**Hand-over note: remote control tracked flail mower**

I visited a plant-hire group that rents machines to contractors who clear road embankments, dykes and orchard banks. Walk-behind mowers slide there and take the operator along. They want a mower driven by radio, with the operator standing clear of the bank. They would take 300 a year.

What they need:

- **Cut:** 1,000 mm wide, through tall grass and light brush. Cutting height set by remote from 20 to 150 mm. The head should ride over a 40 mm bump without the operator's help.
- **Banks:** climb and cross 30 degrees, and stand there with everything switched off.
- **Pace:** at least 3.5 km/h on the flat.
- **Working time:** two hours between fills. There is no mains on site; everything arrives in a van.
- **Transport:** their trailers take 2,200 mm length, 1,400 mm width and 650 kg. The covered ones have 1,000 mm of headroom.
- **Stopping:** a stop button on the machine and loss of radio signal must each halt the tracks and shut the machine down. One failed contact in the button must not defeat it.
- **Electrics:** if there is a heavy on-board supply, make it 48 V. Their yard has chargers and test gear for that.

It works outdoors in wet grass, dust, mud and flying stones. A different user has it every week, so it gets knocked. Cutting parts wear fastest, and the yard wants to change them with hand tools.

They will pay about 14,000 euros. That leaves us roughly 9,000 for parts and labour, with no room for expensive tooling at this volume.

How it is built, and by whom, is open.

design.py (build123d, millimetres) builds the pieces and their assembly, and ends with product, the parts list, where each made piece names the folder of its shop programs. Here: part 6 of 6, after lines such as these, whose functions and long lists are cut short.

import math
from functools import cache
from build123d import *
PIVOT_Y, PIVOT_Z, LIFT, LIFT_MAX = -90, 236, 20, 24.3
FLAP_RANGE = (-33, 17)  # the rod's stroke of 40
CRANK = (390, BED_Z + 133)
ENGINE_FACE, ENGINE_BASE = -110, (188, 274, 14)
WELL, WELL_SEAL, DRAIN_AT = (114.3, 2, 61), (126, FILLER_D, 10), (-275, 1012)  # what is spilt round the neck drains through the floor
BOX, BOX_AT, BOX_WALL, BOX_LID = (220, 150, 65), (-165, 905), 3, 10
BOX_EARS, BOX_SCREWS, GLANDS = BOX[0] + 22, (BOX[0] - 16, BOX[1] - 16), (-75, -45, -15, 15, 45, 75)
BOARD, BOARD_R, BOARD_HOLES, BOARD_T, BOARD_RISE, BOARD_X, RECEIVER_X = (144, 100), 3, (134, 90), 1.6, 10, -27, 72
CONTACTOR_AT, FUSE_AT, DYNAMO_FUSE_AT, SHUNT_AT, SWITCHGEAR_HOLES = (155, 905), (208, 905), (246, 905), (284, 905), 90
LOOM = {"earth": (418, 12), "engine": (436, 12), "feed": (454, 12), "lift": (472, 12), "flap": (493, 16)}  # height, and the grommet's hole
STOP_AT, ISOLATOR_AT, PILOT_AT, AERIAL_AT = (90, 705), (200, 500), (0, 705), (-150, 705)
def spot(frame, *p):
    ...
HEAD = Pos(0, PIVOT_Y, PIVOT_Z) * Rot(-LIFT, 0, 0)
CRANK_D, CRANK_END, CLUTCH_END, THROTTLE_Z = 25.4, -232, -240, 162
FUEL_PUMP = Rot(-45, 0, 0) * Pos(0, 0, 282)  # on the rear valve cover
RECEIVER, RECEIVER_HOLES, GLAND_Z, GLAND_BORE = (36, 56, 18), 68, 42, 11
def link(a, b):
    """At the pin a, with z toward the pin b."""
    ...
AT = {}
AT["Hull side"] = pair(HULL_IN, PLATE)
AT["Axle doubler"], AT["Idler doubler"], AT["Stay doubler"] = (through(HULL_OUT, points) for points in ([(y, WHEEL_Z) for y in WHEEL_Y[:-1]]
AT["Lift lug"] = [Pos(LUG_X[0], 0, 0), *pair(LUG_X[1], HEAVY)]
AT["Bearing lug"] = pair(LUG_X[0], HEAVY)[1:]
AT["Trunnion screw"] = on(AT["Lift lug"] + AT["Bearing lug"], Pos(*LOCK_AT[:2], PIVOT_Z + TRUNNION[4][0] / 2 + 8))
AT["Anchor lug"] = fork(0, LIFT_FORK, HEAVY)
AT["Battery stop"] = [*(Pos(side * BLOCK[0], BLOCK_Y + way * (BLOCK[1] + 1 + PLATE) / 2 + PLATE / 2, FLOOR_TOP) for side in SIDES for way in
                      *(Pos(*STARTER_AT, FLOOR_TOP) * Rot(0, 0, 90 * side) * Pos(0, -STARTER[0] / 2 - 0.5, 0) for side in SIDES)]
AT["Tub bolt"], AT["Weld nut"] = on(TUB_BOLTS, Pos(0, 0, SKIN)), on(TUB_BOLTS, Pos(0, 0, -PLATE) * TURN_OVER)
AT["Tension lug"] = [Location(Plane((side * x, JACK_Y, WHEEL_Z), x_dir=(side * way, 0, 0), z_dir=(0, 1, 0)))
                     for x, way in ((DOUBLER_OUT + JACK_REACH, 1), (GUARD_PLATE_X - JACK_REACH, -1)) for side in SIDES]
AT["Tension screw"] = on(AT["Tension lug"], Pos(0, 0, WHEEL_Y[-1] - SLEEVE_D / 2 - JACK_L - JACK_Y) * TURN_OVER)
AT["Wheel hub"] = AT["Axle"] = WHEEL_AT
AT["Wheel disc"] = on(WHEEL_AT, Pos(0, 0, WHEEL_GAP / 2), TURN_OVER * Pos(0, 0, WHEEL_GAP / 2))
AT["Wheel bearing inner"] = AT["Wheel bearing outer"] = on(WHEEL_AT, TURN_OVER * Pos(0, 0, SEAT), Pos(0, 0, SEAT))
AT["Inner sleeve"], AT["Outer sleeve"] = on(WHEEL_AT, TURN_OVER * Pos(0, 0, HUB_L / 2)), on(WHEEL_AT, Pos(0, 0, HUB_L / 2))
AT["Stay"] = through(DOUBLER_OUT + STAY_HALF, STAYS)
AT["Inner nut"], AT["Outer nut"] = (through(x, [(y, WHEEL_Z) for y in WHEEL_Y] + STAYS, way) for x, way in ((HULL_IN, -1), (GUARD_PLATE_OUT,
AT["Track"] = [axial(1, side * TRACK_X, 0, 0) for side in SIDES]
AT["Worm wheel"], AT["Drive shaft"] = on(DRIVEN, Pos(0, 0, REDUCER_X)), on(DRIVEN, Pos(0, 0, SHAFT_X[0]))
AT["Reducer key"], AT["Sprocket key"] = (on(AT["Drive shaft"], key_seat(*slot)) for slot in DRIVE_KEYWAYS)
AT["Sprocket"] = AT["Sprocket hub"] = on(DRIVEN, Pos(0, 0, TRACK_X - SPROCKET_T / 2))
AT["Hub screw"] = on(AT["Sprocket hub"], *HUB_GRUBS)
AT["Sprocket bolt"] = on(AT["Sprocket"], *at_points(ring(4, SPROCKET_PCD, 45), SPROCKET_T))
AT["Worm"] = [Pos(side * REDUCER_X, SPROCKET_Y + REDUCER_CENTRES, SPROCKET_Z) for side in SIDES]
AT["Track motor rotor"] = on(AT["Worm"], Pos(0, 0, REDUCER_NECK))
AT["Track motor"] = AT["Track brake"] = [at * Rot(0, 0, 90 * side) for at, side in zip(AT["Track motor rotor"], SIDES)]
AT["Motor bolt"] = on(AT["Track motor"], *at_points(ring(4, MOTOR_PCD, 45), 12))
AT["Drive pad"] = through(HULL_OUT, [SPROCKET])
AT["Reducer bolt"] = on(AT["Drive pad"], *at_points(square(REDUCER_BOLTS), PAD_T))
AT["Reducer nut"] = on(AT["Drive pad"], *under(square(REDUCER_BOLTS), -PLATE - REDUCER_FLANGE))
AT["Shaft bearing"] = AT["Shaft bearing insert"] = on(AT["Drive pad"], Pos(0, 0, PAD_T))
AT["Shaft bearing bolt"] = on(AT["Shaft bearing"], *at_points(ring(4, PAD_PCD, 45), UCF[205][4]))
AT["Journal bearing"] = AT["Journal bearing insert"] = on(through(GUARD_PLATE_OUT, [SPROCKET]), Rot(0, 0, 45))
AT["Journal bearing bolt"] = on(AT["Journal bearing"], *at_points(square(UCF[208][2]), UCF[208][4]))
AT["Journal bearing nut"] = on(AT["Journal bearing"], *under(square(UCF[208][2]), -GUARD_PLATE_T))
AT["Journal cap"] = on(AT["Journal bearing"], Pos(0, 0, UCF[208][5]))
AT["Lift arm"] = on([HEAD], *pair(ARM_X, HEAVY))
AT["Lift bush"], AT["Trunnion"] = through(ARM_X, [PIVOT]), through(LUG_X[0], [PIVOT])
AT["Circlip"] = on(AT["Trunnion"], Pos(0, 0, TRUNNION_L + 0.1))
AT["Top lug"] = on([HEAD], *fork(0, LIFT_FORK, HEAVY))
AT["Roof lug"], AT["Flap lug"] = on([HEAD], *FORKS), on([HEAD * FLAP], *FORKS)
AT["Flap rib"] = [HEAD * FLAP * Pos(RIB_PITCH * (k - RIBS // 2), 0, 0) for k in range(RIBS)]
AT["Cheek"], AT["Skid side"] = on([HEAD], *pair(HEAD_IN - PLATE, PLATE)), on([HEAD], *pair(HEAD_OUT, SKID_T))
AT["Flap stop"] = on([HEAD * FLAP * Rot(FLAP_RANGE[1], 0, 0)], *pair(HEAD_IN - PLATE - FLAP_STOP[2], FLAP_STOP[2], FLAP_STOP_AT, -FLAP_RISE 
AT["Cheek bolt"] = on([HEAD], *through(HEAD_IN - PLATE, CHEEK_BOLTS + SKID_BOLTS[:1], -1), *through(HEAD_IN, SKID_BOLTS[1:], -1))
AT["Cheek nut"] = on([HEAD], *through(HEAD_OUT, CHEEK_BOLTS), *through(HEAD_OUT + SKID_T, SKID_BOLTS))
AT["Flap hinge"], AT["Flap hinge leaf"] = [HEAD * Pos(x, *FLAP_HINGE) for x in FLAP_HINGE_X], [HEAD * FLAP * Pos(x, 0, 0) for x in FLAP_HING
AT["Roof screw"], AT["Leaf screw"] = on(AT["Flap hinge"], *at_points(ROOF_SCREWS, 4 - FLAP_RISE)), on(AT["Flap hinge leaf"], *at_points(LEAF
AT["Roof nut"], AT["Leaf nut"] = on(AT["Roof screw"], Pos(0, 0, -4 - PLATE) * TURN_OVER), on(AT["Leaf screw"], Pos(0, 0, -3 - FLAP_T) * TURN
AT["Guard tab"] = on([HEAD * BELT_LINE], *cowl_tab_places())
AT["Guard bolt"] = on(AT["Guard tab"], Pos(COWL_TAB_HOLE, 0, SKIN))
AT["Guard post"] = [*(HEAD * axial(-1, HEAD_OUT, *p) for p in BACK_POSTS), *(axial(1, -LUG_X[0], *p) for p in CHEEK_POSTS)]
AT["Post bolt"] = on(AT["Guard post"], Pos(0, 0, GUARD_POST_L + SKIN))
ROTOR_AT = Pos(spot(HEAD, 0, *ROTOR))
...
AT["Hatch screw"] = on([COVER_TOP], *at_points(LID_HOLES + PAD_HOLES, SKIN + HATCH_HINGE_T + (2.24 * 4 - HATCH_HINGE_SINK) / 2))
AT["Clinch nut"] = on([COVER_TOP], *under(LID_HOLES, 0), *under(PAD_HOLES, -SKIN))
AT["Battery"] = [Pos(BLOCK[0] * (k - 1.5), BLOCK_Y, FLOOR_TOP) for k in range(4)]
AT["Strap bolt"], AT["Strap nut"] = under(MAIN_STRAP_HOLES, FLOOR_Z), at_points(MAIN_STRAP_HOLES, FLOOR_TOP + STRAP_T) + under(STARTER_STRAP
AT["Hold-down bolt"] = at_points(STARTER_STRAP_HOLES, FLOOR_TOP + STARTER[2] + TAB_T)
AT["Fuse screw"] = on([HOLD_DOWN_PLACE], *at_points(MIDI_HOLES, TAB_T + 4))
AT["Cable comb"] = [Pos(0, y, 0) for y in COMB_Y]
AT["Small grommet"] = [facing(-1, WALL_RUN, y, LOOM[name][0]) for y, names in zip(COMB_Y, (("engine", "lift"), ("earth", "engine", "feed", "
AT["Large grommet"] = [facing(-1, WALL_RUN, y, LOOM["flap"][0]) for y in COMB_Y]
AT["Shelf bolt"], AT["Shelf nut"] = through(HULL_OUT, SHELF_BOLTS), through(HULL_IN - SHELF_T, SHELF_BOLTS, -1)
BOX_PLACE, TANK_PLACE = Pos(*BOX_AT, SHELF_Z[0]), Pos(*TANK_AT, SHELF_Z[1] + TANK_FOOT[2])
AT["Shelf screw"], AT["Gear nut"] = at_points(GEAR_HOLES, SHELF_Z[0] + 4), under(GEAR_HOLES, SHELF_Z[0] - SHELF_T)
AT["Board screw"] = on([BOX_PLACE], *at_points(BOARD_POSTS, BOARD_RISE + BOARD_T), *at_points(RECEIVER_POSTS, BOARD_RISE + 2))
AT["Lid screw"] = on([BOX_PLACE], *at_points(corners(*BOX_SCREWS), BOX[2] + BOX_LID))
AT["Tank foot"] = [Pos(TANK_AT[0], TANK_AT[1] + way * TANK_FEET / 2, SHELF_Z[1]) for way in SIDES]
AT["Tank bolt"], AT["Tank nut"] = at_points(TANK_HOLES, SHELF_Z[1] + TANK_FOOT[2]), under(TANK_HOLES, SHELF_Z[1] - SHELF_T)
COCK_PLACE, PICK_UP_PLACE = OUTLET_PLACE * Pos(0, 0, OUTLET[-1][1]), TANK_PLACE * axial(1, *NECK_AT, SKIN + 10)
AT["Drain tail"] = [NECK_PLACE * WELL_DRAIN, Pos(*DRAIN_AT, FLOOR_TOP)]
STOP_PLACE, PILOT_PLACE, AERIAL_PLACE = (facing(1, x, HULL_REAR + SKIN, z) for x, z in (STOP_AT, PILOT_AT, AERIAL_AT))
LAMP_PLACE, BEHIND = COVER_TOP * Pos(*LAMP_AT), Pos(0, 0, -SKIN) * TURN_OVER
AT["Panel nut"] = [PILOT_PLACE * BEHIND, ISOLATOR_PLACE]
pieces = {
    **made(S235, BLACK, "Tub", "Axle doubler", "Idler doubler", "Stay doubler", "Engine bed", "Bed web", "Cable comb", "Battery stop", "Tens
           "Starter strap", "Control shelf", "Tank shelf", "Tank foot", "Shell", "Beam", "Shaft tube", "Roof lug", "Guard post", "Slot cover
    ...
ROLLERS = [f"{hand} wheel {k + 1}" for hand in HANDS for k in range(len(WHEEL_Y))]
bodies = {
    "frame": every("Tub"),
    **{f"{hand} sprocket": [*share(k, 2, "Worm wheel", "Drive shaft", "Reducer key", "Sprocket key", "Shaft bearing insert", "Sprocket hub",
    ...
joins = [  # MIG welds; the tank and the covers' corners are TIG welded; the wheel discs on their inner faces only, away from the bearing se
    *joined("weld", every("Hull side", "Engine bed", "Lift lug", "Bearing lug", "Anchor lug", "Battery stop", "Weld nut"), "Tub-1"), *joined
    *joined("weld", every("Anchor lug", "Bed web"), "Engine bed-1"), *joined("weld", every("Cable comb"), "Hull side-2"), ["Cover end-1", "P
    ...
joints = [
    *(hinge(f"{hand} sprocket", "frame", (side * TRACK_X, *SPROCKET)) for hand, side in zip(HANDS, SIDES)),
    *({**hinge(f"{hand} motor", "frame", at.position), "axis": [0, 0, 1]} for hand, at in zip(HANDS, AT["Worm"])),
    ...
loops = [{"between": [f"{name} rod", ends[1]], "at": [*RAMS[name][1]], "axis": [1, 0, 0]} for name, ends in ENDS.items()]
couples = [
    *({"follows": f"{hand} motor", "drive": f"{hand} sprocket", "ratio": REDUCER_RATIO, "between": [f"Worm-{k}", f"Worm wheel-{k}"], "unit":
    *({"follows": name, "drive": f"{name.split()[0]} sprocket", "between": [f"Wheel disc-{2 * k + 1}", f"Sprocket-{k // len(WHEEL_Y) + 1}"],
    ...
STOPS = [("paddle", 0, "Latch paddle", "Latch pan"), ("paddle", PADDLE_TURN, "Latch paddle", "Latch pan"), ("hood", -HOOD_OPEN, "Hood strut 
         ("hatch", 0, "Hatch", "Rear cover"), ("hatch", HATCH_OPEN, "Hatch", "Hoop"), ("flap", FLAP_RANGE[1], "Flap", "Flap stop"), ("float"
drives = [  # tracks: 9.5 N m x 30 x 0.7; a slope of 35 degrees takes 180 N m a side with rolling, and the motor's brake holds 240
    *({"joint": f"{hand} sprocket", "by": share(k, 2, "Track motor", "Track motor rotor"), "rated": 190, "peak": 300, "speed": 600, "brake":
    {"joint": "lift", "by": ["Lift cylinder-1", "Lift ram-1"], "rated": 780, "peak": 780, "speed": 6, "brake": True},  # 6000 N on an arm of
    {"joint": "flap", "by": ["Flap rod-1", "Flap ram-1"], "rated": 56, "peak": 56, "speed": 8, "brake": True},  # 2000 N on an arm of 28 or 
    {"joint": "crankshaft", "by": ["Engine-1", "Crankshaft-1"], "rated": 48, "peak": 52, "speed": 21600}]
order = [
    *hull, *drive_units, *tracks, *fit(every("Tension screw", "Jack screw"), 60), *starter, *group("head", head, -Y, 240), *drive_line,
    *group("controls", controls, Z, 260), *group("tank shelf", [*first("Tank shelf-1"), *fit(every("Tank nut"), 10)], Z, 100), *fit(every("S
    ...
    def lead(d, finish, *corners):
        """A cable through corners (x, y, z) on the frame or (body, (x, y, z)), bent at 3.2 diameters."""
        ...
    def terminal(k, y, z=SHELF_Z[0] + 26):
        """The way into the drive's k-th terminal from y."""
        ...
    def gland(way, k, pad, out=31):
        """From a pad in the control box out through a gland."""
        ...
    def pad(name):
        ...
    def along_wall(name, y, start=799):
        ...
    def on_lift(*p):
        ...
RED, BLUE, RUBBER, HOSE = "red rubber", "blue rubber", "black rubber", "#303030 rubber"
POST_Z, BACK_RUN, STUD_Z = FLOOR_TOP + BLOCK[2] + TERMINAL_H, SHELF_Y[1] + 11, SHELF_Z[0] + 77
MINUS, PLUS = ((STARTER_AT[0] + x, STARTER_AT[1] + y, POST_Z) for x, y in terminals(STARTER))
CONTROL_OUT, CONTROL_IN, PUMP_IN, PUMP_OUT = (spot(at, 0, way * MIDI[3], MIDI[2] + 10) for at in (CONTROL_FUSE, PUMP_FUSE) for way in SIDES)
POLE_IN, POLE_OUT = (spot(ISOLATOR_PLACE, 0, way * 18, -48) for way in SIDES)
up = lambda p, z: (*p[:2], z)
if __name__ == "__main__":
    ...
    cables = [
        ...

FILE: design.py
        lead(5, RED, spot(BOX_PLACE, *pad("supply")), *gland(1, 3, up(pad("supply"), 50)), (BOX_AT[0] + GLANDS[3], BACK_RUN, 520), (-130, 965, 555), (POLE_OUT[0], 965, 555), (POLE_OUT[0], 965, POLE_OUT[2]), POLE_OUT),
        lead(5, RUBBER, *gland(-1, 0, pad("supply")), (BOX_AT[0] + GLANDS[0], 799, LOOM["earth"][0]), *along_wall("earth", 350), (MINUS[0], MINUS[1] + 20, 320), MINUS),
        lead(6, RUBBER, *gland(-1, 1, pad("engine")), *along_wall("engine", 188, 789), (-120, 175, 425), (-95, 182, 400), (-80, 222, 340), (-50, CRANK[0] - 140, CRANK[1] + 15)),
        lead(4, BLUE, *gland(1, 4, (RECEIVER_X - 10, RECEIVER[1] / 2, BOARD_RISE + 14)), (BOX_AT[0] + GLANDS[4], BACK_RUN, 530), (115, 790, 530), (115, 660, 465),
             *((x, y, CRANK[1] + THROTTLE_Z) for x, y in ((88, 620), (88, CRANK[0]), (66, CRANK[0])))),
        lead(5, RUBBER, *gland(-1, 2, pad("lift")), *along_wall("lift", 160), (-90, 110, 440), on_lift(40, -60, -10), on_lift(20, -80, 30), on_lift(20, -80, 62)),
        lead(9, RUBBER, *gland(-1, 3, pad("flap"), 41), *along_wall("flap", 186, 789), (-90, 120, 480), (0, 90, 482), on_lift(0, -118, 120), on_lift(-8, -135, 215), on_lift(-50, -70, 262),
             ("head", spot(HEAD, 52, -262, 135)), ("head", spot(HEAD, 42, -335, 140)), ("flap tube", spot(link(*RAMS["flap"]), -42, 8, 42)), ("flap tube", spot(link(*RAMS["flap"]), -18, 0, 60))),
        lead(5, RUBBER, *gland(-1, 4, pad("contactor")), (BOX_AT[0] + GLANDS[4], 799, 510), (121, 840, 510), (121, 871, 450), (CONTACTOR_AT[0] - 20, CONTACTOR_AT[1] - 20, 450)),
        lead(4, BLUE, *gland(-1, 5, (RECEIVER_X + 10, -RECEIVER[1] / 2, BOARD_RISE + 14)), (BOX_AT[0] + GLANDS[5], 799, 490), *terminal(3, 790, 490)[:1], *terminal(3, 790)),
        lead(3, BLUE, spot(BOX_PLACE, RECEIVER_X, 0, BOARD_RISE + RECEIVER[2]), spot(BOX_PLACE, RECEIVER_X, 0, 48), spot(BOX_PLACE, *up(pad("receiver"), 48)), spot(BOX_PLACE, *pad("receiver"))),
        lead(6, RUBBER, *gland(1, 0, pad("stop")), (BOX_AT[0] + GLANDS[0], BACK_RUN + 10, 625), (STOP_AT[0] - 50, BACK_RUN + 10, 625), (STOP_AT[0], BACK_RUN, 625), (STOP_AT[0], BACK_RUN, STOP_AT[1] - 19)),
        lead(4, RUBBER, *gland(1, 1, pad("pilot")), (BOX_AT[0] + GLANDS[1], BACK_RUN + 10, 610), (PILOT_AT[0] - 50, BACK_RUN + 10, 610), (PILOT_AT[0], BACK_RUN, 610), (PILOT_AT[0], BACK_RUN + 2, PILOT_AT[1] - 9)),
        lead(4, RUBBER, *gland(1, 2, pad("lamp")), (BOX_AT[0] + GLANDS[2], BACK_RUN, 770), spot(LAMP_PLACE, 0, 0, -55), spot(LAMP_PLACE, 0, 0, -14)),

        lead(3, RUBBER, *gland(1, 5, (RECEIVER_X + 10, RECEIVER[1] / 2, BOARD_RISE + 14)), (BOX_AT[0] + GLANDS[5], BACK_RUN, 540), (AERIAL_AT[0], BACK_RUN, 590), (AERIAL_AT[0], BACK_RUN, AERIAL_AT[1]),
             spot(AERIAL_PLACE, 0, 0, -14)),
        lead(8, RED, PLUS, (PLUS[0] - 4, PLUS[1], 320), (PLUS[0], 205, 378), (-100, 205, 378), (40, 195, CRANK[1]), (40, CRANK[0] - 158, CRANK[1])),
        lead(8, RUBBER, MINUS, up(MINUS, 405), (-150, 370, 405), (ENGINE_FACE, 370, 385)),
        *(lead(6, finish, *start, (-100, 120, start[-1][2]), on_lift(x + 20, -18 - x, x - 44), on_lift(x, -50, 25), on_lift(x, -50, 62))
          for finish, start, x in ((RED, [PUMP_OUT, up(PUMP_OUT, 380)], 18), (RUBBER, [MINUS, (-285, MINUS[1] - 30, 340), (-285, 160, 395)], 30))),
        # Fuel: a limp hose lets the pick-up follow the petrol on a slope; cock, pump and carburettor follow. The last hose drains the spill well.
        lead(9, HOSE, spot(PICK_UP_PLACE, 0, 0, 17), spot(PICK_UP_PLACE, 0, 0, 120), spot(PICK_UP_PLACE, 40, 80, 120), spot(COCK_PLACE, 0, 0, -110), spot(COCK_PLACE, 0, 0, -30)),
        lead(12, HOSE, spot(COCK_PLACE, 0, 0, 50), spot(COCK_PLACE, 0, 0, 95), spot(ENGINE_AT * FUEL_PUMP, -95, 0, 12), spot(ENGINE_AT * FUEL_PUMP, -40, 0, 12)),
        lead(12, HOSE, spot(ENGINE_AT * FUEL_PUMP, 40, 0, 12), spot(ENGINE_AT * FUEL_PUMP, 88, 0, 12), (88, CRANK[0], 500), (40, CRANK[0], 500)),
        lead(12, HOSE, spot(AT["Drain tail"][0], 0, 0, 22), spot(AT["Drain tail"][0], 0, 0, -DRAIN_AT[0] - WELL[0] / 2), up(DRAIN_AT, spot(AT["Drain tail"][0], 0, 0, 0)[2]), spot(AT["Drain tail"][1], 0, 0, 22))]

    product = {
        "name": "Radio-controlled tracked flail mower", "yearly": 300, "pieces": pieces, "bodies": bodies, "joins": joins, "joints": joints, "loops": loops, "couples": couples, "drives": drives,
        "stops": [{"joint": joint, "at": at, "between": [f"{name}-1" for name in pair]} for joint, at, *pair in STOPS],
        "tools": [{"on": "Rotor tube-1", "at": [*ROTOR_AT.position], "payload_kg": 5}],  # wet grass in the head
        "rolls": {"along": [0, -1, 0], "wheels": [[ROLLERS[k], f"Wheel disc-{2 * k + 1}"] for k in (0, 4, 5, 9)], "driven_by": ROLLERS[0]},
        "cables": cables, "order": order,
        "show": [{"move": {"flap": FLAP_RANGE[0], "float": 0}, "seconds": 1}, {"move": {"lift": LIFT - 4, "flap": FLAP_RANGE[1], "float": 0}, "seconds": 1.5},
                 {"move": {"crankshaft": -1800, "left sprocket": 360, "right sprocket": 360}, "seconds": 2.5, "steady": True}, {"move": {"lift": 0, "flap": 0, "float": 0}, "seconds": 1.5}],
        "spec": {"grams": 480000, "volts": 48}}
